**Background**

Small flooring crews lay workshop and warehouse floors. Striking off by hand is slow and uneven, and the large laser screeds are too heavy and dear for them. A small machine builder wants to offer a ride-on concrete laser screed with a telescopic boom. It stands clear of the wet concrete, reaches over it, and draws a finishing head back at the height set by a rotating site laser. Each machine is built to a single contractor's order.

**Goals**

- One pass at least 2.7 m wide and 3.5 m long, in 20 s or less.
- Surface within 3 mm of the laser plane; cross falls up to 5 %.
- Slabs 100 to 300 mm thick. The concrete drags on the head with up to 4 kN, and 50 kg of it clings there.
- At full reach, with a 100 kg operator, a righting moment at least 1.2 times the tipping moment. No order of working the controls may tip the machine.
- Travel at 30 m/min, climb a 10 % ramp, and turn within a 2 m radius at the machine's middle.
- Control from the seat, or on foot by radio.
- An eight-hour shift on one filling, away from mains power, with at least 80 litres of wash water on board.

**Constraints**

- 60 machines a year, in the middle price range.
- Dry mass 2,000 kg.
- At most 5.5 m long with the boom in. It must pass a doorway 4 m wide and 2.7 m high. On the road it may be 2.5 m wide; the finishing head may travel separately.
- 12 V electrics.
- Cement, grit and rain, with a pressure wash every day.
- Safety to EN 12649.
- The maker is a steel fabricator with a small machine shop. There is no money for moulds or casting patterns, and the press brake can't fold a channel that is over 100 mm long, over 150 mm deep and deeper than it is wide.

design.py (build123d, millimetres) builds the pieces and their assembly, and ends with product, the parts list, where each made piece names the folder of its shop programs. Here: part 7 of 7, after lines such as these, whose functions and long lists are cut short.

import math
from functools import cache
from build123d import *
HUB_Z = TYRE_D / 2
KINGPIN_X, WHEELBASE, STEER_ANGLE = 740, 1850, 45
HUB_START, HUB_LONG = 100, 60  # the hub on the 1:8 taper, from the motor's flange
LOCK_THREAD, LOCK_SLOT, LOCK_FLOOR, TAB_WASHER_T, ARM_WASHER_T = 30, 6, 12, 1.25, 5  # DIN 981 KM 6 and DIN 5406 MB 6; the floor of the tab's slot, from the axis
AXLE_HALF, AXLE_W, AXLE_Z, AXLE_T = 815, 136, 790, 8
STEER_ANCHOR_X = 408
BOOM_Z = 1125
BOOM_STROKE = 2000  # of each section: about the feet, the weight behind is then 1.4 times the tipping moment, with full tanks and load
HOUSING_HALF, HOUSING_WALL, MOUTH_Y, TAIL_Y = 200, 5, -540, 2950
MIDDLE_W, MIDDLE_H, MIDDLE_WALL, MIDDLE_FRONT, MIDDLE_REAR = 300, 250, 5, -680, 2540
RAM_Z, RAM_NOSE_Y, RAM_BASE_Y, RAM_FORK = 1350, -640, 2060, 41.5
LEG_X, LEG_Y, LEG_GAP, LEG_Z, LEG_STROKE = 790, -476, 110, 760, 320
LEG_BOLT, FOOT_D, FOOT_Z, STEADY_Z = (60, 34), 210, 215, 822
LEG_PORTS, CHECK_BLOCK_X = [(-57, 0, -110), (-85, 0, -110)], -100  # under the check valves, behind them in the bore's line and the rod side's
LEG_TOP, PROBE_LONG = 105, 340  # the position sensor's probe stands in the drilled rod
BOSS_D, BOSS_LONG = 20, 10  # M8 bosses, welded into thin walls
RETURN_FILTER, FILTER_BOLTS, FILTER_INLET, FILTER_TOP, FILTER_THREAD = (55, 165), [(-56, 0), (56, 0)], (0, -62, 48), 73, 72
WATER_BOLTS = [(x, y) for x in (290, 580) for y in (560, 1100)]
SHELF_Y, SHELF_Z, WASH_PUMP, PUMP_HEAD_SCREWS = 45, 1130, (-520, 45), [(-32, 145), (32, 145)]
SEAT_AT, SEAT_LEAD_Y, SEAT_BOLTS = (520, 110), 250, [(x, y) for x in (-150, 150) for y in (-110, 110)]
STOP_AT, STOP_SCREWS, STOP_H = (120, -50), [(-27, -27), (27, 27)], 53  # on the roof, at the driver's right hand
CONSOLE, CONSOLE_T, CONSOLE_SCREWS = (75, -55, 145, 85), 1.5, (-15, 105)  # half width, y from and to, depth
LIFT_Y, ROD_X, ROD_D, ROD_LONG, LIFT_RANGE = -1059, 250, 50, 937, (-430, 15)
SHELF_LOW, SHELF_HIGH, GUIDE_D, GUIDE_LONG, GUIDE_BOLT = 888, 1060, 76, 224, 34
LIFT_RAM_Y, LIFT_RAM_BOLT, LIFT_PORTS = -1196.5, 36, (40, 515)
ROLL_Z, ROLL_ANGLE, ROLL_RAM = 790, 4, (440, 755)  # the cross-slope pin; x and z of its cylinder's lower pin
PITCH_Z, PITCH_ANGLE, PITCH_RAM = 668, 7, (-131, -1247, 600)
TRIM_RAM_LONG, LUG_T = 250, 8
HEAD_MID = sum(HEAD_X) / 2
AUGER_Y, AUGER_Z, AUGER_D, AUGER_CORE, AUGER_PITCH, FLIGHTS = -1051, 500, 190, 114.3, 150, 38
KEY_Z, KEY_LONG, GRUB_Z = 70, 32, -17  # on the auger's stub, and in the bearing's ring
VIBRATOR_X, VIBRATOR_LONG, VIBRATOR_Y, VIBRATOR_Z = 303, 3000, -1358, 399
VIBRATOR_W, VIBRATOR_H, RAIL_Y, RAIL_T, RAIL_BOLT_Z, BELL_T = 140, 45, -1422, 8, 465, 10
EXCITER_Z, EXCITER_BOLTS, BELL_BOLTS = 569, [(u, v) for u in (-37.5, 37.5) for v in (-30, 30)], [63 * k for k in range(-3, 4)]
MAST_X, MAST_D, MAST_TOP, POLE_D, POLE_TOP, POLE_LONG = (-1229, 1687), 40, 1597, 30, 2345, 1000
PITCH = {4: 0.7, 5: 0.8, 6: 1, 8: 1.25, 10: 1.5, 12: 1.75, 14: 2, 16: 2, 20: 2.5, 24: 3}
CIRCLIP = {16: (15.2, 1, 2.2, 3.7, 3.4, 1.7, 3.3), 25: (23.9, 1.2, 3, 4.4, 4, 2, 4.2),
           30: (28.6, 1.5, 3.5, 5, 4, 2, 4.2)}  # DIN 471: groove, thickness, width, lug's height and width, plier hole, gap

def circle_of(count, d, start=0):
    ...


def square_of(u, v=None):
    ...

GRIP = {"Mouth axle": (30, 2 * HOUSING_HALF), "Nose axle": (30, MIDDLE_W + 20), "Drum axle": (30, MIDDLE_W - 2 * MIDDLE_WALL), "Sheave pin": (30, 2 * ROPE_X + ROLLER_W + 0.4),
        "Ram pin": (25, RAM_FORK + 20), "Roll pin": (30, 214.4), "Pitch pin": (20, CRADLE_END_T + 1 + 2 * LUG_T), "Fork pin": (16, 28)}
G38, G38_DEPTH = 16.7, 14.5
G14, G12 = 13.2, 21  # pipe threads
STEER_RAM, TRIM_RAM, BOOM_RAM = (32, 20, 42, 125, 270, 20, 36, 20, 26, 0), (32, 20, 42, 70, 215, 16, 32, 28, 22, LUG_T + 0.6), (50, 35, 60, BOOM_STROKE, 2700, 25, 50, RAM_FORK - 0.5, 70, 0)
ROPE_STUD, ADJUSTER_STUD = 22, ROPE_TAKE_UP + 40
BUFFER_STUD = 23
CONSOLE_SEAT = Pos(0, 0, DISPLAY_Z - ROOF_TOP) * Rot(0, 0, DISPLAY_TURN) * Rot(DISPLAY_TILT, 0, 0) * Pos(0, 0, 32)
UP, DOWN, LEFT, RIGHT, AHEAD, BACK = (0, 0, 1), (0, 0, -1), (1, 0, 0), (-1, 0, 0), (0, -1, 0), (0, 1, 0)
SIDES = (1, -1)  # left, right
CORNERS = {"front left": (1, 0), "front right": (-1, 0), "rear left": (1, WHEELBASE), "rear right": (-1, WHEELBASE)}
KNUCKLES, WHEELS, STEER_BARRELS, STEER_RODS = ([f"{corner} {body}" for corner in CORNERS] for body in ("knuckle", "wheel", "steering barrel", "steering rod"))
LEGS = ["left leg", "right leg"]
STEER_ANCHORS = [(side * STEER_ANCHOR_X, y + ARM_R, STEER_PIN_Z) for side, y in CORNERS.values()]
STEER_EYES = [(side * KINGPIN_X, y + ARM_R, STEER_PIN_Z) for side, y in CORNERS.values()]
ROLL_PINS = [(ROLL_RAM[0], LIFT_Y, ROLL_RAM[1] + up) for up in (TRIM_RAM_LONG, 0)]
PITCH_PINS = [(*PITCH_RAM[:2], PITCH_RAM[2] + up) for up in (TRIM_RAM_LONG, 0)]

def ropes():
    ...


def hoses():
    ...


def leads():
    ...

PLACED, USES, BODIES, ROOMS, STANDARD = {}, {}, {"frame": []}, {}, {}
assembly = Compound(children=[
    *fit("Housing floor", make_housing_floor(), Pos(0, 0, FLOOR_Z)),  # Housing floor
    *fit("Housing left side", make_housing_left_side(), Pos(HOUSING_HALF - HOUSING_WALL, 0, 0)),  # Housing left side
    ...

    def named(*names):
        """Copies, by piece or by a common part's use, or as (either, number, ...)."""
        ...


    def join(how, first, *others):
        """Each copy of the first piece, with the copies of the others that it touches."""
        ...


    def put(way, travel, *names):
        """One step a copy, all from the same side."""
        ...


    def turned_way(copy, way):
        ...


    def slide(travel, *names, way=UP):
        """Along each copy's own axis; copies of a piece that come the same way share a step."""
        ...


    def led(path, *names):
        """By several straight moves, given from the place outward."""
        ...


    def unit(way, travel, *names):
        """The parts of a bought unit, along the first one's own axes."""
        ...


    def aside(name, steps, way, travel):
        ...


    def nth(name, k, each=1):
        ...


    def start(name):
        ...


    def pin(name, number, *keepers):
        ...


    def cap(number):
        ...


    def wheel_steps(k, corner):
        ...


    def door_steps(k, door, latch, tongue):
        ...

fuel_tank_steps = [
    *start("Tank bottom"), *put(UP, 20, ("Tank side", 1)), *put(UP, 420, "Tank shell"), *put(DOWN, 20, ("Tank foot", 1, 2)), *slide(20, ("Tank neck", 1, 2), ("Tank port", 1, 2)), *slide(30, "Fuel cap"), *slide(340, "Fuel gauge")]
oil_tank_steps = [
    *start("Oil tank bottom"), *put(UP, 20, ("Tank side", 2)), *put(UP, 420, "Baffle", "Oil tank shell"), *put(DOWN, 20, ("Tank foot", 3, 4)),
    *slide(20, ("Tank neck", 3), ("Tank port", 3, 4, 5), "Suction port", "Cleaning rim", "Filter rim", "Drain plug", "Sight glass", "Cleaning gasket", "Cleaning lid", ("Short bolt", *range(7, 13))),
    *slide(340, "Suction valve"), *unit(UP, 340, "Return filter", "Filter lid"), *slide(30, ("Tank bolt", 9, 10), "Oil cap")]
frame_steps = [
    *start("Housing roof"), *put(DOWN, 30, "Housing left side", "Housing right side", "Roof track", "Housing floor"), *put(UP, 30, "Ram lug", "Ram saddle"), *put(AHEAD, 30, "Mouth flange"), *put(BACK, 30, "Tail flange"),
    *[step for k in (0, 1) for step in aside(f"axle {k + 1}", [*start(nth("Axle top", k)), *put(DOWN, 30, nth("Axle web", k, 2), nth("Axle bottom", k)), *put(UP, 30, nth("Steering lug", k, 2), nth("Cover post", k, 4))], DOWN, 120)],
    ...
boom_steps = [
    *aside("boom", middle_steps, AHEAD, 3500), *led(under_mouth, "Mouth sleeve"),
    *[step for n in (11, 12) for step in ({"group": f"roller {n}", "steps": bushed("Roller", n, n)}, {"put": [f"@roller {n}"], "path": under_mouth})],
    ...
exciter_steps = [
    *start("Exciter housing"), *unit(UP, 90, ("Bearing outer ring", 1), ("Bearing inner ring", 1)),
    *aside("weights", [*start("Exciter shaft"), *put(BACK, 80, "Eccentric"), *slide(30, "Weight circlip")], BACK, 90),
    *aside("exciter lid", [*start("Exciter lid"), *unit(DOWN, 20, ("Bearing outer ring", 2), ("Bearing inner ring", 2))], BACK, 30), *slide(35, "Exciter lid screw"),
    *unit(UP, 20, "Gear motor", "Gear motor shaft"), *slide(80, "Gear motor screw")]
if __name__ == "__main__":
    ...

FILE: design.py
    vibrator_steps = [
        *start("Vibrator beam"), *put(LEFT, 20, ("Vibrator cap", 1)), *put(RIGHT, 20, ("Vibrator cap", 2)), *put(BACK, 20, "Vibrator lip"), *put(UP, 20, "Exciter rail", "Exciter gusset", "Hanger rail", "Buffer plate"),
        *aside("bell", [*start("Bell plate"), *put(AHEAD, 220, "Exciter guard"), *aside("exciter", exciter_steps, BACK, 200), *slide(25, "Exciter bolt")], UP, 60), *slide(35, "Bell bolt"),
        *led([(0, 20, 0), (0, 0, 10), (0, 300, 0)], "Bell nut"),
        *slide(25, ("Buffer", 1, 2, 3, 4)),
        *[step for k in (0, 1) for step in aside(f"hanger {k + 1}", [*start(nth("Hanger foot", k)), *put(UP, 20, nth("Hanger plate", k)), *slide(45, nth("Foot bolt", k, 2), nth("Foot nut", k, 2))], AHEAD, 200)],
        *slide(20, "Isolator bolt")]
    auger_steps = [
        *start("Auger tube"), *slide(40, "Auger stub"), *[step for k in range(FLIGHTS) for step in slide(100, nth("Auger flight", k), way=BACK)],
        *[step for k in (0, 1) for step in unit(UP, 80, nth("Pillow block", k), nth("Pillow ring", k))], *slide(10, "Grub screw"), *led([(0, 0, 6), (-100, 0, 0)], "Key")]
    head_steps = [
        *start("Right hood"), *put(LEFT, 20, "Left hood"), *put(RIGHT, 20, ("Head end", 1)), *put(LEFT, 20, ("Head end", 2)), *put(AHEAD, 20, "Guard lug"),
        *put(UP, 150, "Hood rib", "Pivot rib", "Lower pitch lug", "Mast post", "Post cap", "Mast spigot"),
        *[step for k in (0, 1) for step in aside(f"arm {k + 1}", [*start(nth("Arm flange", k)), *put(AHEAD, 30, nth("Hanger arm", k), nth("Hanger cap", k))], AHEAD, 30)], *slide(30, ("Long bolt", *range(1, 9)), ("Head nut", *range(1, 9))),
        *aside("plow", [*start("Plow beam"), *put(BACK, 30, "Plow blade"), *put(AHEAD, 100, "Plow gusset")], BACK, 100), *put(RIGHT, 20, ("Plow end", 1)), *put(LEFT, 20, ("Plow end", 2)),
        *aside("right wing", [*start(("Plow wing", 1)), *put(RIGHT, 20, "Plow extension")], RIGHT, 20), *put(LEFT, 20, ("Plow wing", 2)), *slide(30, "Wing bolt"), *[step for k, side in enumerate(SIDES) for step in led([(20 * side, 0, 0), (0, -40, 0), (0, 0, -300)], nth("Plow wing nut", k, 2))],
        *slide(20, "Plow edge", way=BACK), *slide(30, "Edge washer", ("Long bolt", *range(9, 21)), ("Head nut", *range(9, 21))),
        *put(AHEAD, 20, "Flap"), *slide(25, "Flap washer", "Flap bolt", "Flap nut"), *put(UP, 20, "Tilt sensor"), *slide(20, "Tilt sensor bolt", "Tilt sensor nut"),
        *put(DOWN, 200, "Bearing spacer"), *slide(55, "Spacer washer", "Spacer bolt"), *aside("auger", auger_steps, DOWN, 200), *slide(125, "Pillow bolt"), *slide(25, "Pillow nut"), *slide(45, "Auger coupling"), *slide(70, "Motor spacer"),
        *unit(UP, 60, "Auger motor", "Auger motor shaft"), *led([(-82, 0, 0), (0, 0, 120)], "Auger motor screw"), *slide(20, "Hose fitting"),
        *aside("motor guard", [*start("Motor guard"), *put(AHEAD, 20, "Guard gusset", "Guard foot")], AHEAD, 80), *slide(20, ("Short bolt", 1, 2)),
        *aside("vibrator", vibrator_steps, AHEAD, 200), *slide(25, "Hanger washer", "Hanger bolt")]
    lift_steps = [
        *[step for k in (0, 1) for step in aside(f"guide {k + 1}", [*start(nth("Guide tube", k)), *slide(55, nth("Guide bush", k, 2), nth("Wiper", k, 2))], DOWN, 235)], *slide(30, "Guide screw"), *put(UP, 360, "Guide rod"), *slide(20, "Rod stop"),
        *aside("crossbar", [*start(("Crossbar web", 1)), *put(AHEAD, 30, "Crossbar top", "Crossbar bottom", ("Crossbar web", 2)), *put(UP, 20, "Roll post"), *slide(20, "Roll bush", "Wear pad")], DOWN, 300),
        *slide(45, "Rod bolt"), *unit(UP, 150, "Lift barrel", "Lift rod"), *slide(30, "Lift screw", "Hose elbow"), *put(AHEAD, 20, "Head valves"), *slide(85, "Head valve screw"),
        *unit(UP, 50, ("Trim barrel", 1), ("Trim rod", 1)), *pin("Fork pin", 1, ("Fork circlip", 1)),
        *aside("cradle", [*start(("Cradle end", 1)), *put(RIGHT, 30, "Roll lug", "Cradle plate", ("Cradle end", 2)), *put(AHEAD, 20, "Upper pitch lug"), *put(DOWN, 80, "Cradle tie", "Cradle floor"), *slide(20, "Pitch bush")], DOWN, 180),
        *put(DOWN, 110, "Thrust washer"), *put(DOWN, 80, ("Sleeve", 3)), *pin("Roll pin", 1, *cap(6)), *pin("Fork pin", 2, ("Fork circlip", 2)), *unit(UP, 50, ("Trim barrel", 2), ("Trim rod", 2)), *pin("Fork pin", 3, ("Fork circlip", 3)),
        *aside("head", head_steps, DOWN, 300), *pin("Pitch pin", 1, *cap(7)), *pin("Pitch pin", 2, *cap(8)), *pin("Fork pin", 4, ("Fork circlip", 4)),
        *slide(80, "Quick coupling", "Receiver socket"), *put(AHEAD, 50, "Dust cap"), *slide(35, "Mast clamp", "Clamp bolt"), *slide(280, "Mast"), *slide(30, "Star knob", "Mast collar", "Collar screw"),
        *slide(300, "Mast pole"), *slide(20, "Clamp lever"), *[step for k in (0, 1) for step in unit(UP, 430, nth("Receiver", k), nth("Receiver window", k, 4))], *slide(40, "Tee screw", "Pole plug")]
    box_steps = [
        *start("Box floor"), *put(AHEAD, 40, ("Box cheek", 1)), *put(BACK, 40, ("Box cheek", 2)), *put(UP, 20, "Box top"), *slide(10, "Clinch nut"), *put(RIGHT, 20, "Box back"), *put(LEFT, 20, "Box rim"),
        *slide(15, ("Boss", 17, 18)), *put(DOWN, 20, "Entry plate"), *put(AHEAD, 20, "Throttle lever"), *slide(30, ("Panel screw", 7, 8, 9, 10), ("Short bolt", 13, 14), "Antenna", ("Small nut", 6))]
    enclosure_steps = [
        *start("Enclosure outer"), *put(UP, 720, "Enclosure inner"), *put(UP, 20, "Lid corner"), *door_steps(1, "Side door", ("Paddle latch", 2), ("Long tongue", 2)), *door_steps(2, "Front door", "Flush latch", "Short tongue")]
    manifold_steps = [
        *start(("Manifold", 1)), *slide(20, ("Pipe coupling", 1, 2), "Link pipe"), *aside("rear manifold", [*start(("Manifold", 2)), *slide(20, ("Pipe coupling", 3, 4))], BACK, 20)]
    body_steps = [
        *slide(25, ("Buffer", 5, 6, 7, 8)), *aside("power pack", [{"put": named("Engine", "Radiator")}, *put(AHEAD, 50, "Pump"), *slide(40, "Pump screw")], UP, 250), *slide(25, "Engine bolt"),
        *aside("enclosure", enclosure_steps, UP, 700), *slide(15, "Enclosure bolt"), *put(UP, 60, "Enclosure lid", "Inner lid"), *slide(15, "Lid bolt"),
        *unit(DOWN, 30, "Oil cooler", "Cooler screw"), *slide(20, "Cooler bolt"), *aside("fuel tank", fuel_tank_steps, UP, 30), *aside("oil tank", oil_tank_steps, UP, 30), *slide(25, ("Tank bolt", *range(1, 9)), ("Tank nut", 5, 6, 7, 8)), *led([(0, 0, -15), (450, 0, 0)], ("Tank nut", 1, 2, 3, 4)),
        *aside("manifolds", manifold_steps, UP, 40), *put(UP, 40, "Oil filter", "Flow divider", "Battery"), *slide(20, "Deck unit bolt", "Port plug"), *put(UP, 20, "Valve"), *slide(85, "Valve screw"), *put(UP, 220, "Battery strap"),
        *slide(15, "Strap bolt", "Strap nut"), *put(UP, 20, "Terminal fuse"),
        *unit(UP, 20, "Water tank", "Water lid"), *slide(20, "Water tank bolt"), *put(LEFT, 480, "Side cover"),
        *aside("cabinet", [*start("Cabinet"), *put(UP, 20, "Cabinet top"), *door_steps(0, "Cabinet door", ("Paddle latch", 1), ("Long tongue", 1))], RIGHT, 680), *slide(15, "Wrap bolt", "Deck bolt"), *[step for way, numbers in ((12, (1, 3)), (-12, (2, 4))) for step in led([(0, way, 0), (0, 0, -300)], ("Deck nut", *numbers))],
        *put(RIGHT, 20, "Pump shelf"), *slide(15, "Shelf bolt"), *aside("wash pump", [{"put": named("Wash pump", "Wash pump head")}, *slide(95, "Pump head screw")], UP, 20), *slide(20, "Wash pump bolt"),
        *aside("control box", box_steps, LEFT, 60), *slide(15, "Box bolt"), *slide(400, "Standoff", "Driver board", "Board screw"),
        *led([(0, 0, 30), (0, 15, 0), (300, 0, 0)], "Controller"), *led([(0, 0, 30), (0, -15, 0), (300, 0, 0)], "Fuse box"), *slide(15, "Controller bolt"), *put(LEFT, 20, "Panel gasket"),
        *aside("panel", [*start("Control panel"), *slide(50, ("Stop button", 1), "Push button", "Key switch", "Hour meter", "Panel nut", "Pilot lamp", "Toggle switch", ("Small nut", *range(1, 6)))], LEFT, 50), *slide(15, ("Panel screw", *range(1, 7))),
        *[step for k, cover in enumerate((("Steering cover A", 1), ("Steering cover B", 1), ("Steering cover B", 2), ("Steering cover A", 2)))
          for step in aside(f"cover {k + 1}", [*start(cover), *put(DOWN, 20, nth("Cover wall", k))], turned_way(f"Cover wall-{k + 1}", LEFT), 220)],
        *[step for k, (side, _) in enumerate(CORNERS.values()) for step in led([(0, 0, 25), (600 * side, 0, 0)], nth("Cover bolt", k, 2))],
        *unit(UP, 20, "Seat", "Seat back", "Armrest"), *led([(0, 0, -120), (600, 0, 0)], "Seat bolt"),
        *aside("front rail", [*start("Front rail"), *put(DOWN, 20, ("Rail foot", 1, 2)), *put(AHEAD, 20, "Panel frame", "Rail panel"), *slide(15, "Rail panel screw")], UP, 20), *aside("side rail", [*start("Side rail"), *put(RIGHT, 20, ("Rail foot", 3, 4))], LEFT, 20),
        *slide(40, "Rail bolt"), *led([(0, 0, -70), (0, -300, 0)], ("Rail nut", 1, 2, 3, 4)), *led([(-20, 0, 0), (0, 0, -60), (300, 0, 0)], ("Rail nut", 5, 6, 7, 8)),
        *put(RIGHT, 280, "Step"), *slide(32, ("Step bolt", 1, 2, 3)), *led([(0, 19, 0), (0, 0, -60), (300, 0, 0)], ("Step nut", 1, 2, 3)),
        *put(LEFT, 100, "Step stay"), *slide(32, ("Step bolt", 6, 7, 8)), *led([(0, 0, -20), (300, 0, 0)], ("Step nut", 6)), *led([(0, -20, 0), (300, 0, 0)], ("Step nut", 7, 8)),
        *aside("side step", [*start("Side step plate"), *put(LEFT, 20, "Side step")], LEFT, 20), *slide(32, ("Step bolt", 4, 5)), *led([(-25, 0, 0), (0, 0, -300)], ("Step nut", 4, 5)),
        *put(UP, 20, "Stop station"), *slide(65, "Station screw", ("Stop button", 2)), *put(UP, 20, "Radio tray"), *slide(60, ("Display bolt", 3, 4), "Transmitter"),
        *put(UP, 20, "Display arm"), *slide(15, ("Display bolt", 1, 2)), *slide(20, "Console", way=DOWN), *slide(100, "Console grommet", "Console bolt", "Display"), *slide(15, "Display screw"),
        *[step for k in (0, 1) for step in unit(UP, 60, nth("Work lamp", k), nth("Lamp lens", k))], *led([(0, 50, 0), (0, 0, 700)], "Lamp bolt")]
    leg_steps = [step for k in (0, 1) for step in (*aside(f"leg {k + 1}", [{"put": named(nth("Leg barrel", k), nth("Leg rod", k))}, *slide(PROBE_LONG + 20, nth("Position sensor", k))], DOWN, 150),
                                                   *slide(35, nth("Leg bolt", k, 4), nth("Steady screw", k, 2), nth("Pressure sensor", k, 2)),
                                                   *aside(f"foot {k + 1}", [*start(nth("Foot", k)), *put(UP, 20, nth("Foot boss", k))], DOWN, 40))]

    GREY, WHITE, BLACK = "#3b3e45 paint", "#f1f1f3 paint", "#17181a paint"
    S355, S235, DC01, C45, CRMO, ALU = "structural steel S355", "mild steel S235", "steel DC01", "steel C45", "alloy steel 42CrMo4", "aluminium 6061-T6"

    def made(material, finish, *names):
        return {name: {"folder": name.lower().replace(" ", "_"), "material": material, "finish": finish} for name in names}

    def bought(what, *parts):
        """The parts of a unit: (name, material, finish, grams, threads ...)."""
        return {name: {"bought": what, "material": material, "finish": finish, "grams": grams, **({"threads": threads} if threads else {})} for name, material, finish, grams, *threads in parts}

    def thread(male, d, start, end, pitch=None):
        return {"male": male, "d": d, "pitch": pitch or PITCH[d], "from": start, "to": end}

    def inserts(d, spots, depth=16):
        return [thread(False, d, (x, y, 0), (x, y, depth)) for x, y in spots]

    def axial(male, d, z0, z1, pitch=None):
        return thread(male, d, (0, 0, z0), (0, 0, z1), pitch)

    def hinge(name, on_body, moves, point, axis, reach=None):
        return {"name": name, "type": "hinge", "on": on_body, "moves": moves, "at": point, "axis": axis, **({"range": reach} if reach else {})}

    def slider(name, on_body, moves, point, axis, reach):
        return {"name": name, "type": "slide", "on": on_body, "moves": moves, "at": point, "axis": axis, "range": reach}

    def ram_joints(name, on_body, base, axis, way, ram, long):
        """A pinned cylinder: its barrel swings and its rod slides."""
        return [hinge(name + " barrel", on_body, name + " barrel", base, axis, (-8, 8)), slider(name + " rod", name + " barrel", name + " rod", base, way, (ram[4] - long, ram[4] + ram[3] - long))]

    def drive(joint, fixed, moving, rated, peak, speed, brake=True):
        return {"joint": joint, "by": [fixed, moving], "rated": rated, "peak": peak, "speed": speed, "brake": brake}

    def steered(front, rear):
        return {f"{corner} steering": front if "front" in corner else rear for corner in CORNERS}

    pieces = {
        **made(S355, GREY, "Housing floor", "Housing left side", "Housing right side", "Housing roof", "Tail flange", "Housing end", "End hanger", "Hatch", "Hand hole cover", "Mouth flange", "Axle top", "Axle web", "Axle bottom", "Steering lug", "Cover post",
               "Outrigger plate", "Outrigger floor", "Leg plate", "Body bearer", "Front engine bearer", "Rear engine bearer", "Enclosure tab", "Footboard stay", "Footboard strip", "Platform rib", "Platform strap", "Side step plate",
               "Ram lug", "Ram saddle", "Saddle cap", "Foot", "Foot boss", "Boss",
               "Middle tube", "Top strip", "Axle block", "Nose plate", "Nose bridge", "Nose lug", "Sheave keeper", "Middle tail plate", "Inner tube", "Inner tail plate", "Rope lug", "Rope bar", "Anchor rail", "Anchor plate", "Anchor lug", "Scraper",
               "Carrier back", "Lower shelf", "Upper shelf", "Carrier web", "Carrier front", "Guide tube", "Crossbar web", "Crossbar top", "Crossbar bottom", "Roll post", "Cradle plate", "Cradle end", "Cradle tie", "Cradle floor", "Roll lug",
               "Upper pitch lug", "Hood rib", "Pivot rib", "Head end", "Lower pitch lug", "Plow beam", "Plow gusset", "Plow end", "Plow wing", "Plow extension", "Auger tube", "Auger flight", "Arm flange", "Hanger arm", "Hanger cap",
               "Vibrator beam", "Vibrator cap", "Hanger rail", "Buffer plate", "Exciter rail", "Exciter gusset", "Bell plate", "Post cap", "Mast spigot"),
        **made(S235, GREY, "Outrigger lid", "Right deck", "Battery tray", "Left deck", "Fuel shelf", "Oil tray", "Platform", "Platform gusset", "Footboard", "Step", "Step stay", "Side step", "Radio tray", "Carrier cap", "Right hood", "Left hood", "Plow blade",
               "Hanger plate", "Hanger foot", "Vibrator lip", "Mast post", "Exciter guard", "Motor guard", "Guard gusset", "Guard foot", "Guard lug", "Nose guard"),
        **made("wear steel 450 HB", GREY, "Plow edge", "Track", "Roof track"),
        **made(C45, BLACK, "Exciter housing", "Exciter lid"),
        **made(S355, BLACK, "Bracket top", "Motor plate", "Bracket side"),
        **made(DC01, WHITE, "Steering cover A", "Steering cover B", "Cover wall", "Enclosure outer", "Enclosure inner", "Enclosure lid", "Inner lid", "Cabinet", "Cabinet top", "Side cover", "Cabinet door", "Side door", "Front door", "Door stop",
               "Tank shell", "Oil tank shell", "Tank bottom", "Oil tank bottom", "Tank side", "Box cheek", "Box floor", "Box top", "Box back", "Box rim", "Control panel", "Rail panel", "Console"),
        **made(S235, WHITE, "Lid corner", "Tank foot", "Tank neck", "Tank port", "Suction port", "Cleaning rim", "Cleaning lid", "Filter rim", "Shelf gusset", "Pump shelf", "Front rail", "Side rail", "Panel frame"),
        **made(DC01, "bright steel", "Baffle"),
        **made("rubber NBR", "black rubber", "Cleaning gasket"),
        **made("rubber EPDM", "black rubber", "Panel gasket"),
        **made(S355, WHITE, "Rail foot"),
        "Foot backing": {"folder": "rail_foot", "material": S355, "finish": GREY},
        **made(S235, "zinc steel", "Sensor bracket", "Long tongue", "Short tongue", "Battery strap", "Sleeve", "Roller sleeve", "Mouth sleeve", "Nose sleeve", "Drum keeper", "Eccentric", "Pin cap", "Pad shim", "Arm washer", "Link pipe"),
        **made(C45, "zinc steel", "Cartridge", "Seal sleeve", "Wheel hub", "Sheave", "Exciter shaft"),
        **made(C45, "bright steel", "Cone spacer"),
        **made(CRMO, "blackened steel", "Roller"),
        **made(CRMO, "zinc steel", "Kingpin", "Steering arm", "Roller pin", *GRIP),
        **made(CRMO, GREY, "Auger stub"),
        **made("hardened shaft steel", "chrome", "Guide rod"),
        **made("acetal (POM)", "black plastic", "Mouth pad", "Tail pad", "Wear pad"),
        **made(ALU, "aluminium", "Drum", "Manifold", "Mast", "Magnet holder", "Bearing spacer"),
        **made(ALU, BLACK, "Motor spacer", "Mast collar", "Mast pole"),
        **made(ALU, "#2f7a66 paint", "Mast clamp"),
        **made("rubber NR", "black rubber", "Flap"),
        **made("FR4", "green", "Driver board"),
        **{name: {"bought": size} for name, size in STANDARD.items()},
        **bought("sealed ball bearing 6204-2RS C4, 20 x 47 x 14", ("Bearing outer ring", "bearing steel 100Cr6", "ground steel", 70), ("Bearing inner ring", "bearing steel 100Cr6", "ground steel", 36)),
        **bought("turf wheel: tubeless tyre 26x12.00-12 on a five-hole steel rim, 800 kg", ("Tyre", "rubber NR", "black rubber", 11000), ("Rim", "steel", "#c9cbd0 paint", 6000)),
        **bought("orbital wheel motor 400 cm3, 38 mm taper shaft, with its bearings and a spring-applied brake that the working pressure lifts, 180 bar", ("Wheel motor", "cast iron", BLACK, 15500),
                 ("Wheel motor shaft", "steel", "bright steel", 2500, axial(True, 24, HUB_START + HUB_LONG - 2, HUB_START + HUB_LONG + 30, 1.5))),
        **bought("nut cap for M24", ("Hub cap", "HDPE", "#e2b416 plastic", 25)),
        **bought("taper roller bearing 32010, 50 x 80 x 20", ("Taper cup", "bearing steel 100Cr6", "ground steel", 120), ("Taper cone", "bearing steel 100Cr6", "ground steel", 250)),
        **bought("radial shaft seal 60 x 80 x 8", ("Kingpin seal", "rubber NBR", "black rubber", 25)),
        **bought("grease nipple M6, DIN 71412 A", ("Grease nipple", "steel", "zinc steel", 3, axial(True, 6, 0, -5.5))),
        **bought("metal-cased rod wiper 50 x 60 x 7 / 10", ("Wiper", "rubber NBR", "black rubber", 18)),
        **bought("inductive switch M18 x 1, 8 mm range, 12 V, with lock nut and keyed plug", ("Home switch", "brass", "nickel", 70, axial(True, 18, 0, -50, 1))),
        **bought("pressure sensor G1/4, 0 to 250 bar, 0.25 %, CAN, 12 V, with keyed plug", ("Pressure sensor", "stainless steel 304", "stainless steel", 80, axial(True, G14, 0, -10, 1.337))),
        **bought("magnetostrictive position sensor for cylinders, M18 x 1.5, 320 mm, CAN, 12 V, with keyed plug", ("Position sensor", "stainless steel 304", "stainless steel", 280, axial(True, 18, 0, -15, 1.5))),
        **bought("swaged hose elbow G1/4 with swivel", ("Hose elbow", "steel", "zinc steel", 90, axial(True, G14, 0, -10, 1.337))),
        **bought("swaged hose fitting G1/2 with swivel", ("Hose fitting", "steel", "zinc steel", 180, axial(True, G12, 0, -12, 1.814))),
        **bought("Hall angle sensor M18 x 1, 5 V, with keyed plug", ("Angle sensor", "PBT", "black plastic", 40, axial(True, 18, -3, 3, 1))),
        **bought("hydraulic cylinder 32/20 x 125, eye ends for 20 mm pins, 180 bar", ("Steering barrel", "steel", BLACK, 1450), ("Steering rod", "steel", "chrome", 780)),
        **bought("hydraulic cylinder 32/20 x 70, fork ends for 16 mm pins, with check valves, bore side relieved at 110 bar", ("Trim barrel", "steel", GREY, 1250), ("Trim rod", "steel", "chrome", 650)),
        **bought("hydraulic cylinder 50/35 x 2000, eye ends for 25 mm pins, with counterbalance valves, bore side relieved at 90 bar", ("Boom barrel", "steel", "#55585f paint", 21000), ("Boom rod", "steel", "chrome", 20500)),
        **bought("hydraulic cylinder 40/25 x 450, front flange, eye for a 30 mm pin, with check valves, 180 bar", ("Lift barrel", "steel", GREY, 4900, *[thread(False, G14, (36, 0, z), (25, 0, z), 1.337) for z in LIFT_PORTS]),
                 ("Lift rod", "steel", "chrome", 2500)),
        **bought("hydraulic stabiliser cylinder 70/55 x 320, flanged, with pilot-operated check valves, two gauge ports, a drilled rod and a ring magnet, 180 bar",
                 ("Leg barrel", "steel", GREY, 10500, axial(False, 18, LEG_TOP, 88, 1.5), *[thread(False, G14, (x, y, z), (x, y, z + 12), 1.337) for x, y, z in LEG_PORTS]),
                 ("Leg rod", "steel", "chrome", 11000, axial(True, 24, FOOT_Z + 50 - LEG_Z, FOOT_Z + 18 - LEG_Z))),
        **bought("shoulder screw ISO 7379 20 x 30, M16", ("Shoulder screw", "steel", "blackened steel", 175, axial(True, 16, 0, -22))),
        **bought("lock nut DIN 981 KM 6, M30 x 1.5", ("Kingpin nut", "steel", "bright steel", 43, axial(False, LOCK_THREAD, 0, 7, 1.5))),
        **bought("tab washer DIN 5406 MB 6", ("Tab washer", "steel", "bright steel", 8)),
        **bought("swaged stud terminal M12 for 8 mm wire rope", ("Rope end", "stainless steel 316", "stainless steel", 100, axial(True, 12, 0, -ROPE_STUD))),
        **bought("swaged stud terminal M12 for 6 mm wire rope", ("Nose rope end", "stainless steel 316", "stainless steel", 100, axial(True, 12, 0, -ROPE_STUD))),
        **bought("long swaged stud terminal M12 x 90 for 6 mm wire rope", ("Rope adjuster", "stainless steel 316", "stainless steel", 160, axial(True, 12, 0, -ADJUSTER_STUD))),
        **bought("wrapped composite bush 30 x 34 x 30", ("Roller bush", "steel with bronze and PTFE lining", "tin-plated steel", 45)),
        **bought("wrapped composite bush 30 x 34 x 12", ("Roll bush", "steel with bronze and PTFE lining", "tin-plated steel", 18)),
        **bought("composite thrust washer 32 x 54 x 1.5", ("Thrust washer", "steel with bronze and PTFE lining", "tin-plated steel", 16)),
        **bought("wrapped composite bush 20 x 23 x 12", ("Pitch bush", "steel with bronze and PTFE lining", "tin-plated steel", 9)),
        **bought("wrapped composite bush 50 x 55 x 40", ("Guide bush", "steel with bronze and PTFE lining", "tin-plated steel", 125)),
        **{name: {"bought": f"shaft circlip DIN 471 {d} x {CIRCLIP[d][1]}, groove {CIRCLIP[d][0]} x {CIRCLIP[d][1] + 0.1:.1f}", "material": "spring steel", "finish": "blackened spring steel", "grams": grams, "flexible": True}
           for name, d, grams in (("Sheave circlip", 30, 3.2), ("Weight circlip", 25, 1.8), ("Fork circlip", 16, 0.75))},
        **bought("parallel key DIN 6885 A 8 x 7 x 32", ("Key", "steel C45", "bright steel", 13)),
        **bought("steel curved-tooth gear coupling, sealed, 25 mm keyed bores, 500 N m, takes 0.4 mm of offset and 1 degree", ("Auger coupling", "steel", "blackened steel", 1100)),

        **bought("sealed ball bearing unit in a cast two-bolt foot, 30 mm bore, triple-lip seals", ("Pillow block", "cast iron", GREY, 1160),
                 ("Pillow ring", "bearing steel 100Cr6", "bright steel", 140, *[thread(False, 6, (x, y, GRUB_Z), (0.75 * x, 0.75 * y, GRUB_Z)) for x, y in circle_of(3, 40, 120)[:2]])),
        **bought("orbital motor 160 cm3, SAE A flange, 25 mm keyed shaft, 175 bar", ("Auger motor", "cast iron", BLACK, 6000, *[thread(False, G12, (56, y, 80), (42, y, 80), 1.814) for y in (-18, 18)]),
                 ("Auger motor shaft", "steel", "bright steel", 1100)),
        **bought("hydraulic gear motor 4 cm3, tang shaft, 3600 rpm, 180 bar", ("Gear motor", "aluminium", "aluminium", 1100), ("Gear motor shaft", "steel", "bright steel", 150)),
        **bought("rubber buffer mount 40 x 40 M8, stud and tapped hole", ("Buffer", "rubber NR bonded to steel", "black rubber", 100, axial(True, 8, 0, -BUFFER_STUD), axial(False, 8, 40, 28))),
        **bought("cartridge valve block: four proportional functions, and an on-off valve with a 12 l/min flow regulator for the vibrator, 12 V 1.5 A coils", ("Head valves", "aluminium", "aluminium", 5200)),
        **bought("quick coupling ISO 7241 A, G1/2, with bulkhead tail M20 x 1.5", ("Quick coupling", "steel", "zinc steel", 750, axial(True, 20, 0, -28, 1.5))),
        **bought("dust cap on a cord for a quick coupling", ("Dust cap", "PVC", "#d42a2a plastic", 20)),
        **bought("bulkhead socket M20 x 1.5 with keyed seven-pin plug", ("Receiver socket", "brass", "nickel", 150, axial(True, 20, 0, -26, 1.5))),
        **bought("two-axis tilt sensor, CAN, 12 V", ("Tilt sensor", "PBT", "black plastic", 150)),
        **bought("laser receiver, 360 degrees, CAN, 12 V 0.5 A, with mast clamp", ("Receiver", "aluminium", "#f0b418 paint", 2500, thread(False, 8, (0, 48, -35), (0, POLE_D / 2, -35))), ("Receiver window", "PC", "#a3221c plastic", 40)),
        **bought("rubber plug for tube 30 x 2", ("Pole plug", "rubber EPDM", "black rubber", 8)),
        **bought("tee screw M8 x 90", ("Tee screw", "steel", "blackened steel", 60, axial(True, 8, 0, 85))),
        **bought("tommy screw M8 x 10 with collar and fixed bar", ("Tommy screw", "steel", "zinc steel", 90, axial(True, 8, 0, -10))),
        **bought("star knob M8 x 26", ("Star knob", "PA6", "black plastic", 35, axial(True, 8, 0, 26))),
        **bought("clamping lever M8 x 20", ("Clamp lever", "zinc", BLACK, 80, axial(True, 8, 0, 20))),
        **bought("three-cylinder diesel power pack 18.5 kW at 3200 rpm, with radiator, 12 V starter and 40 A alternator", ("Engine", "cast iron", "#4a5560 paint", 110000, *[thread(False, 12, (x, 0, 0), (x, 28, 0)) for x in (-73, 73)]),
                 ("Radiator", "aluminium", BLACK, 9000)),
        **bought("pressure-compensated piston pump 28 cm3, SAE B, set to 180 bar and 50 l/min", ("Pump", "cast iron", BLACK, 15000)),
        **bought("fuel filler cap M60 x 2 with breather", ("Fuel cap", "PA6", "black plastic", 90, axial(False, 60, -20, 0, 2))),
        **bought("oil filler cap M60 x 2 with 10 micron breather", ("Oil cap", "PA6", "black plastic", 90, axial(False, 60, -20, 0, 2))),
        **bought("mechanical fuel gauge in a cap M60 x 2", ("Fuel gauge", "PA6", "black plastic", 160, axial(False, 60, -20, 0, 2))),
        **bought("tank-top return filter 100 l/min, 25 micron, with flange seal, bypass, dip tube, clogging gauge and sealed screw lid",
                 ("Return filter", "aluminium", "aluminium", 1300, axial(False, FILTER_THREAD, FILTER_TOP, FILTER_TOP - 14, 2)), ("Filter lid", "PA6", "#cf3a34 plastic", 90, axial(True, FILTER_THREAD, 0, -12, 2))),
        **bought("suction ball valve DN 32, M42 x 2, with a 125 micron strainer and a hose elbow", ("Suction valve", "steel", "zinc steel", 1900, axial(True, 42, 0, -20, 2))),
        **bought("magnetic drain plug M27 x 2 with seal", ("Drain plug", "steel", "zinc steel", 110, axial(True, 27, 0, -16, 2))),
        **bought("oil sight glass M27 x 2 with seal", ("Sight glass", "brass", "nickel", 60, axial(True, 27, 0, -16, 2))),
        **bought("oil cooler 8 kW at 40 K, with fan 12 V 90 W", ("Oil cooler", "aluminium", "#2a2b2e paint", 7500), ("Cooler screw", "steel", "zinc steel", 5)),
        **bought("water tank 100 l with screw lid", ("Water tank", "HDPE", "#2a2b2e plastic", 9000, *inserts(8, WATER_BOLTS, 13)), ("Water lid", "HDPE", "#d8362f plastic", 450)),
        **bought("proportional directional valve ISO 4401-03, spool of 4 l/min to steer, 16 for a leg, 40 for travel and boom, 12 V 1.8 A coils", ("Valve", "cast iron", "#39507a paint", 2000)),
        **bought("screw plug G3/8", ("Port plug", "steel", "zinc steel", 30, axial(True, G38, 0, -12, 1.337))),
        **bought("straight pipe coupling ISO 8434-1 12L, G3/8, with cutting ring and nut, 315 bar", ("Pipe coupling", "steel", "zinc steel", 60, axial(True, G38, 0, -12, 1.337))),
        **bought("pressure filter 60 l/min, 10 micron, on an inlet block with P and T ports, a 210 bar relief valve and a ball valve for the wash pump", ("Oil filter", "steel", BLACK, 4500, *inserts(8, [(0, -40), (0, 40)]))),
        **bought("four-way gear flow divider with counterbalance valve and a normally open 12 V 1.5 A bypass valve, which closes to lock the wheels together", ("Flow divider", "aluminium", "aluminium", 7000, *inserts(8, [(0, -40), (0, 40)]))),
        **bought("starter battery 12 V 60 Ah", ("Battery", "PP", "black plastic", 15000)),
        **bought("battery terminal clamp with a bolted 80 A cube fuse, in a red insulating cover", ("Terminal fuse", "brass", "#b5231d plastic", 140)),
        **{name: {"bought": what, "material": "rubber EPDM", "finish": "black rubber", "grams": grams, "flexible": True} for what, names in (
            ("edge trim, U profile 8 mm deep, cut to length", {"Floor trim": 35, "Hose way trim": 55, "Filter way trim": 28}),
            ("rubber grommet for a 20 mm hole, 20 x 15, 4 mm panel", {"Seat grommet": 3}), ("rubber grommet for a 16 mm hole, 16 x 12, 1.5 mm panel", {"Console grommet": 1})) for name, grams in names.items()},
        **bought("hydraulic wash-down plunger pump 20 l/min, 70 bar", ("Wash pump", "aluminium", "#a9acb0 paint", 9000, *inserts(8, square_of(60, 55)),
                 *[thread(False, 8, (-120, y, z), (-104, y, z)) for y, z in PUMP_HEAD_SCREWS]), ("Wash pump head", "brass", "brass", 3500)),
        **bought("mobile machine controller with radio receiver, antenna socket and CAN, 12 V", ("Controller", "aluminium", BLACK, 1200, *inserts(6, [(-60, 0), (60, 0)]))),
        **bought("sealed fuse and relay box 12 V 80 A with safety relay", ("Fuse box", "PBT", "black plastic", 700, *inserts(6, [(-60, 0), (60, 0)]))),
        **bought("hexagon standoff M4 x 15, male and female", ("Standoff", "brass", "brass", 5, axial(True, 4, 0, -6), axial(False, 4, 15, 6))),
        **bought("emergency stop button 22 mm, twist release, 2 NC", ("Stop button", "PA6", "#d42a2a plastic", 60, axial(True, 22, 0, -16, 1))),
        **bought("push button 22 mm, 1 NO", ("Push button", "PA6", "#e2b416 plastic", 40, axial(True, 22, 0, -16, 1))),
        **bought("yellow enclosure 68 x 68 for a 22 mm stop button, with gland, IP66", ("Stop station", "PC", "#e2b416 plastic", 130, axial(False, 22, STOP_H, STOP_H - 18, 1))),
        **bought("radio transmitter with two joysticks, stop and start buttons, its own battery and a socket for control by cable", ("Transmitter", "PA6", "black plastic", 1400)),
        **bought("whip antenna 433 MHz with sealed stud M12 x 0.75 and coax lead", ("Antenna", "stainless steel 304", "stainless steel", 60, axial(True, 12, 0, -14, 0.75))),
        **bought("pilot lamp 12 mm, LED 12 V, IP67", ("Pilot lamp", "brass", "nickel", 12, axial(True, 12, 0, -20, 0.75))),
        **bought("sealed toggle switch 12 mm, on-on, 12 V", ("Toggle switch", "brass", "nickel", 20, axial(True, 12, 0, -14, 0.75))),
        **bought("panel nut M12 x 0.75", ("Small nut", "brass", "nickel", 1.4, axial(False, 12, 0, 3, 0.75))),
        **bought("cable entry plate with sealing face and membranes for leads of 5 to 12 mm, IP65", ("Entry plate", "PA6", "black plastic", 200)),
        **bought("friction throttle lever with push-pull cable", ("Throttle lever", "PA6", "black plastic", 350)),
        **bought("ignition key switch 22 mm, 12 V 30 A", ("Key switch", "zinc", "black plastic", 80, axial(True, 22, 0, -16, 1))),
        **bought("hour meter 12 V for a 22 mm hole", ("Hour meter", "ABS", "black plastic", 50, axial(True, 22, 0, -16, 1))),
        **bought("panel nut M22 x 1", ("Panel nut", "brass", "nickel", 10, axial(False, 22, 0, 5, 1))),
        **bought("enclosure hinge 60 x 62", ("Door hinge", "zinc", BLACK, 120)),
        **bought("paddle latch 150 x 120", ("Paddle latch", "stainless steel 304", "chrome", 380, axial(False, 6, -20, -9))),
        **bought("flush latch 96 x 34", ("Flush latch", "zinc", BLACK, 90, axial(False, 6, -20, -9))),
        **bought("suspension seat with folding armrests and seat switch", ("Seat", "vinyl on foam and steel", "#2e2e31 plastic", 10000, *inserts(8, SEAT_BOLTS)), ("Seat back", "vinyl on foam", "#2e2e31 plastic", 4500),
                 ("Armrest", "polyurethane", "#232326 plastic", 700)),
        **bought("ball arm with a round plate", ("Display arm", "aluminium", BLACK, 500, *[thread(False, 6, *[tuple((CONSOLE_SEAT * Pos(x, 0, z)).position) for z in (0, -11)]) for x in (-22, 22)])),
        **bought("grade control display 5 inch with keys, CAN, 12 V 0.6 A", ("Display", "ABS", "black plastic", 900,
                 *[thread(False, 5, *[(side * x, y, CONSOLE[3] - 25) for x in (CONSOLE[0] - CONSOLE_T, 60)]) for side in SIDES for y in CONSOLE_SCREWS])),
        **bought("LED work lamp 12 V 27 W", ("Work lamp", "aluminium", BLACK, 420), ("Lamp lens", "PC", "#e4e7ee plastic", 30)),
    }
    pieces["Boss"]["threads"] = [axial(False, 8, 0, -BOSS_LONG)]
    pieces["Foot boss"]["threads"] = [axial(False, 24, 0, 40)]
    pieces["Tank port"]["threads"] = [axial(False, 27, 0, 30, 2)]
    pieces["Suction port"]["threads"] = [axial(False, 42, 0, 30, 2)]
    pieces["Tank neck"]["threads"] = [axial(True, 60, 60, 36, 2)]

    product = {
        "name": "Telescopic-boom concrete laser screed",
        "yearly": 60,
        "pieces": pieces,
        "bodies": BODIES,
        # Welds are MAG fillets, stitched on sheet. Continuous are the housing's four corner seams, the roof's two from inside and outside before the floor goes on,
        # both edges of every track and top strip, and the seams of the outrigger's arms, of the tanks and of the control box. Every screw in a tapped hole is set with medium thread locker.
        "joins": [
            *join("weld", "Housing floor", "Housing left side", "Housing right side", "Axle top", "Outrigger plate", "Body bearer", "Front engine bearer", "Rear engine bearer", "Right deck", "Left deck", "Oil tray", "Anchor rail"),
            *join("weld", ("Boss", 1, 2, 3, 4), "Front engine bearer", "Rear engine bearer"), *join("weld", ("Boss", 5, 6), "Housing right side"), *join("weld", ("Boss", 7, 8, 9, 10), "Oil tray"),
            *join("weld", ("Boss", 11, 12), "Carrier front"), *join("weld", ("Boss", 13, 14), "Inner tube"), *join("weld", ("Boss", 15, 16), "Middle tube"),
            *join("weld", "Housing roof", "Housing left side", "Housing right side", "Ram lug", "Ram saddle"), *join("weld", "Roof track", "Housing roof", "Housing left side", "Housing right side"),
            *join("weld", "Housing end", "Housing end", "End hanger"),
            *join("weld", "Tail flange", "Housing floor", "Housing roof", "Housing left side", "Housing right side"),
            *join("weld", "Mouth flange", "Housing left side", "Housing right side", "Housing roof"), *join("weld", "Axle web", "Axle top", "Axle bottom"), *join("weld", "Axle top", "Steering lug", "Cover post"),
            *join("weld", "Outrigger floor", "Outrigger plate", ("Leg plate", 1, 3), "Housing floor"), *join("weld", "Housing left side", "Outrigger plate", "Outrigger lid"),
            *join("weld", "Housing right side", "Outrigger plate", "Outrigger lid"),
            *join("weld", "Outrigger plate", "Leg plate", "Outrigger lid"), *join("weld", "Body bearer", "Right deck", "Left deck"), *join("weld", "Enclosure tab", "Front engine bearer", "Rear engine bearer"),
            *join("weld", "Oil tray", "Rear engine bearer"), *join("weld", "Right deck", "Battery tray"), *join("weld", "Housing left side", "Fuel shelf", "Shelf gusset", ("Boss", *range(19, 25))),
            *join("weld", "Platform strap", "Platform", "Platform gusset", "Platform rib"),
            *join("weld", "Platform", "Platform gusset", "Platform rib", "Foot backing"), *join("weld", "Platform rib", "Foot backing"), *join("weld", "Shelf gusset", "Fuel shelf"),
            *join("weld", "Footboard strip", "Footboard", "Footboard stay"), *join("weld", "Side step", "Side step plate"), *join("rests", "Transmitter", "Radio tray"),
            *join("weld", "Footboard stay", "Footboard", "Outrigger lid"), *join("weld", "Bracket top", "Motor plate", "Bracket side"), *join("weld", "Motor plate", "Bracket side"), *join("weld", "Foot", "Foot boss"),
            *join("weld", "Middle tube", "Nose plate", "Nose bridge", "Middle tail plate", "Top strip"), *join("weld", "Nose bridge", "Nose plate", "Nose lug"), *join("weld", "Sheave keeper", "Nose lug"),
            *join("weld", ("Track", 1, 2), "Middle tube"), *join("weld", ("Track", 3, 4), "Inner tube"),
            *join("weld", "Inner tube", "Inner tail plate", "Rope lug", "Rope bar", "Carrier back"), *join("weld", "Anchor plate", "Anchor lug"),
            *join("weld", "Carrier back", "Lower shelf", "Upper shelf", "Carrier web", "Carrier cap"), *join("weld", "Carrier front", "Lower shelf", "Upper shelf", "Carrier cap"), *join("weld", "Carrier web", "Lower shelf", "Upper shelf"),
            *join("weld", "Crossbar web", "Crossbar top", "Crossbar bottom"), *join("weld", "Roll post", "Crossbar top"), *join("weld", "Cradle end", "Cradle plate", "Roll lug"),
            *join("weld", "Cradle plate", "Upper pitch lug", "Cradle tie", "Cradle floor"), *join("weld", "Cradle floor", "Cradle end"),
            *[pair for hood in ("Right hood", "Left hood") for pair in join("weld", hood, "Hood rib", "Pivot rib", "Head end", "Lower pitch lug", "Mast post", "Mast spigot")],
            *join("weld", "Right hood", "Left hood"), *join("weld", "Plow beam", "Hood rib", "Pivot rib", "Lower pitch lug", "Plow blade", "Plow end"), *join("weld", "Plow blade", "Plow blade", "Plow end"),
            *join("weld", "Plow gusset", "Plow beam", "Plow blade"), *join("weld", "Plow extension", "Plow wing"), *join("weld", "Guard lug", "Head end"), *join("weld", "Motor guard", "Guard gusset", "Guard foot"),
            *join("weld", "Hanger arm", "Arm flange", "Hanger cap"), *join("weld", "Hanger plate", "Hanger foot"), *join("weld", "Mast post", "Post cap"), *join("weld", "Auger tube", "Auger flight", "Auger stub"),
            *join("weld", "Vibrator beam", "Vibrator cap", "Vibrator lip", "Exciter rail", "Exciter gusset", "Hanger rail", "Buffer plate"), *join("weld", "Exciter rail", "Exciter gusset"), *join("weld", "Bell plate", "Exciter guard"),
            *join("weld", "Enclosure outer", "Enclosure inner", ("Lid corner", 1, 2, 3)), *join("weld", "Enclosure inner", ("Lid corner", 2, 3, 4)), *join("weld", "Cabinet", "Cabinet top", ("Door stop", 1)),
            *join("weld", "Enclosure outer", ("Door stop", 2, 3)), *join("press", "Clinch nut", "Box cheek"), *join("press", ("Clinch nut", 7, 8, 9, 10), "Box floor"), *join("clamp", "Terminal fuse", "Battery"),
            *join("snap", "Floor trim", "Housing floor"), *join("snap", "Right deck", "Hose way trim", "Filter way trim"),
            *join("snap", "Seat grommet", "Platform"), *join("snap", "Console grommet", "Console"),
            *join("weld", "Tank shell", "Tank bottom", ("Tank side", 1), ("Tank neck", 1, 2), ("Tank port", 1, 2)), *join("weld", "Tank bottom", ("Tank side", 1), "Tank foot"),
            *join("weld", "Oil tank shell", "Oil tank bottom", ("Tank side", 2), ("Tank neck", 3), ("Tank port", 3, 4), "Suction port", "Cleaning rim", "Filter rim"),
            *join("weld", "Oil tank bottom", ("Tank side", 2), "Tank foot", "Baffle", ("Tank port", 5)), *join("weld", "Baffle", ("Tank side", 2)),
            *join("weld", "Box cheek", "Box floor", "Box top", "Box rim", ("Boss", 17, 18)), *join("weld", "Box back", "Box floor", "Box top"), *join("weld", "Box rim", "Box floor", "Box top"),
            *join("weld", "Front rail", "Rail foot", "Panel frame"), *join("weld", "Side rail", "Rail foot"), *join("weld", "Cover wall", "Steering cover A", "Steering cover B"),
            *join("press", "Cartridge", "Taper cup", "Kingpin seal"), *join("press", "Kingpin", "Steering arm"), *join("glue", "Magnet holder", "Kingpin", "Sensor magnet"), *join("press", "Hub cap", "Hub nut"), *join("press", "Pole plug", "Mast pole"),
            *join("press", "Roller bush", "Roller", "Sheave", "Drum"), *join("press", "Guide tube", "Guide bush", "Wiper"), *join("press", "Crossbar web", "Roll bush", "Wear pad"), *join("press", "Pitch bush", "Cradle end"),
            *join("press", ("Bearing outer ring", 1), "Exciter housing"), *join("press", ("Bearing outer ring", 2), "Exciter lid")],
        "joints": [
            *[joint for (corner, (side, y)), base in zip(CORNERS.items(), STEER_ANCHORS) for joint in (
                hinge(corner + " steering", "frame", corner + " knuckle", (side * KINGPIN_X, y, AXLE_Z), UP, (-STEER_ANGLE, STEER_ANGLE)),
                hinge(corner + " wheel", corner + " knuckle", corner + " wheel", (side * KINGPIN_X, y, HUB_Z), LEFT),
                *ram_joints(corner + " steering", "frame", base, UP, (side, 0, 0), STEER_RAM, KINGPIN_X - STEER_ANCHOR_X))],
            *[slider(leg, "frame", leg, (side * LEG_X, LEG_Y, LEG_Z), DOWN, (0, LEG_STROKE)) for leg, side in zip(LEGS, SIDES)],
            {**slider("boom", "frame", "middle", (0, MOUTH_Y, BOOM_Z), AHEAD, (0, BOOM_STROKE)), "after": {leg: FOOT_Z for leg in LEGS}},
            *ram_joints("boom", "frame", (0, RAM_BASE_Y, RAM_Z), LEFT, AHEAD, BOOM_RAM, RAM_BASE_Y - RAM_NOSE_Y),
            slider("inner boom", "middle", "inner", (0, MIDDLE_FRONT, BOOM_Z), AHEAD, (0, BOOM_STROKE)),
            slider("lift", "inner", "lift frame", (0, LIFT_Y, SHELF_LOW), UP, LIFT_RANGE),
            hinge("cross slope", "lift frame", "cradle", (0, LIFT_Y, ROLL_Z), BACK, (-ROLL_ANGLE, ROLL_ANGLE)),
            *ram_joints("roll", "lift frame", ROLL_PINS[0], BACK, DOWN, TRIM_RAM, TRIM_RAM_LONG),
            hinge("pitch", "cradle", "head", (0, AUGER_Y, PITCH_Z), LEFT, (-PITCH_ANGLE, PITCH_ANGLE)),
            *ram_joints("pitch", "cradle", PITCH_PINS[0], LEFT, DOWN, TRIM_RAM, TRIM_RAM_LONG),
            hinge("auger", "head", "auger", (HEAD_MID, AUGER_Y, AUGER_Z), LEFT),
            hinge("vibrator", "head", "eccentric", (VIBRATOR_X, RAIL_Y, EXCITER_Z), BACK)],
        "loops": [
            *[{"between": [rod_body, knuckle], "at": point, "axis": UP} for rod_body, knuckle, point in zip(STEER_RODS, KNUCKLES, STEER_EYES)],
            {"between": ["boom rod", "middle"], "at": (0, RAM_NOSE_Y, RAM_Z), "axis": LEFT},
            {"between": ["roll rod", "cradle"], "at": ROLL_PINS[1], "axis": BACK}, {"between": ["pitch rod", "head"], "at": PITCH_PINS[1], "axis": LEFT}],
        "couples": [{"follows": "inner boom", "drive": "boom", "ratio": 1, "cable": True}],
        "drives": [
            *[drive(f"{corner} wheel", f"Wheel motor-{k}", f"Wheel motor shaft-{k}", 500, 900, 120) for k, corner in enumerate(CORNERS, 1)],
            *[drive(f"{corner} steering", f"Steering barrel-{k}", f"Steering rod-{k}", 500, 700, 25) for k, corner in enumerate(CORNERS, 1)],
            *[drive(leg, f"Leg barrel-{k}", f"Leg rod-{k}", 20000, 60000, 50) for k, leg in enumerate(LEGS, 1)],
            drive("boom", "Boom barrel-1", "Boom rod-1", 14000, 17500, 150), drive("lift", "Lift barrel-1", "Lift rod-1", 10000, 13500, 80),
            drive("cross slope", "Trim barrel-1", "Trim rod-1", 2500, 3800, 5), drive("pitch", "Trim barrel-2", "Trim rod-2", 1100, 1600, 5),
            drive("auger", "Auger motor-1", "Auger motor shaft-1", 300, 380, 900, False), drive("vibrator", "Gear motor-1", "Gear motor shaft-1", 6, 10, 18000, False)],
        "rolls": {"along": AHEAD, "wheels": [[f"{corner} wheel", f"Tyre-{k}"] for k, corner in enumerate(CORNERS, 1)]},
        "tools": [{"on": "Vibrator beam-1", "at": (VIBRATOR_X, VIBRATOR_Y, VIBRATOR_Z), "payload_kg": 50}],
        "carries": [{"on": ["Seat-1"], "newtons": 1000}, {"on": ["Footboard-1"], "newtons": 1000}, {"on": ["Step-1"], "newtons": 1500}, {"on": ["Side step-1"], "newtons": 1500},
                    {"on": ["Side rail-1"], "newtons": 500, "way": LEFT}, {"on": ["Front rail-1"], "newtons": 500, "way": AHEAD}],
        "cables": [*ropes(), *hoses(), *leads()],
        "order": [*frame_steps, *[step for k, corner in enumerate(CORNERS) for step in wheel_steps(k, corner)], *leg_steps, *boom_steps, *lift_steps, *body_steps],
        "show": [
            {"move": steered(30, -30), "seconds": 0.6}, {"move": steered(0, 0), "seconds": 0.5}, {"move": {"roll": 600}, "seconds": 0.9},
            {"move": {leg: FOOT_Z for leg in LEGS}, "seconds": 0.6}, {"move": {"boom": BOOM_STROKE}, "seconds": 1.5},
            {"move": {"lift": -260, "cross slope": 1.5, "pitch": 3}, "seconds": 0.6}, {"move": {"lift": -300, "cross slope": 0, "pitch": 0, "auger": 180, "vibrator": 1080}, "seconds": 0.4},
            {"move": {"boom": 0, "auger": 1440, "vibrator": 7200}, "seconds": 2.5, "steady": True}, {"move": {"lift": 0, **{leg: 0 for leg in LEGS}}, "seconds": 0.6}],
        "spec": {"grams": 2000000, "volts": 12},
    }
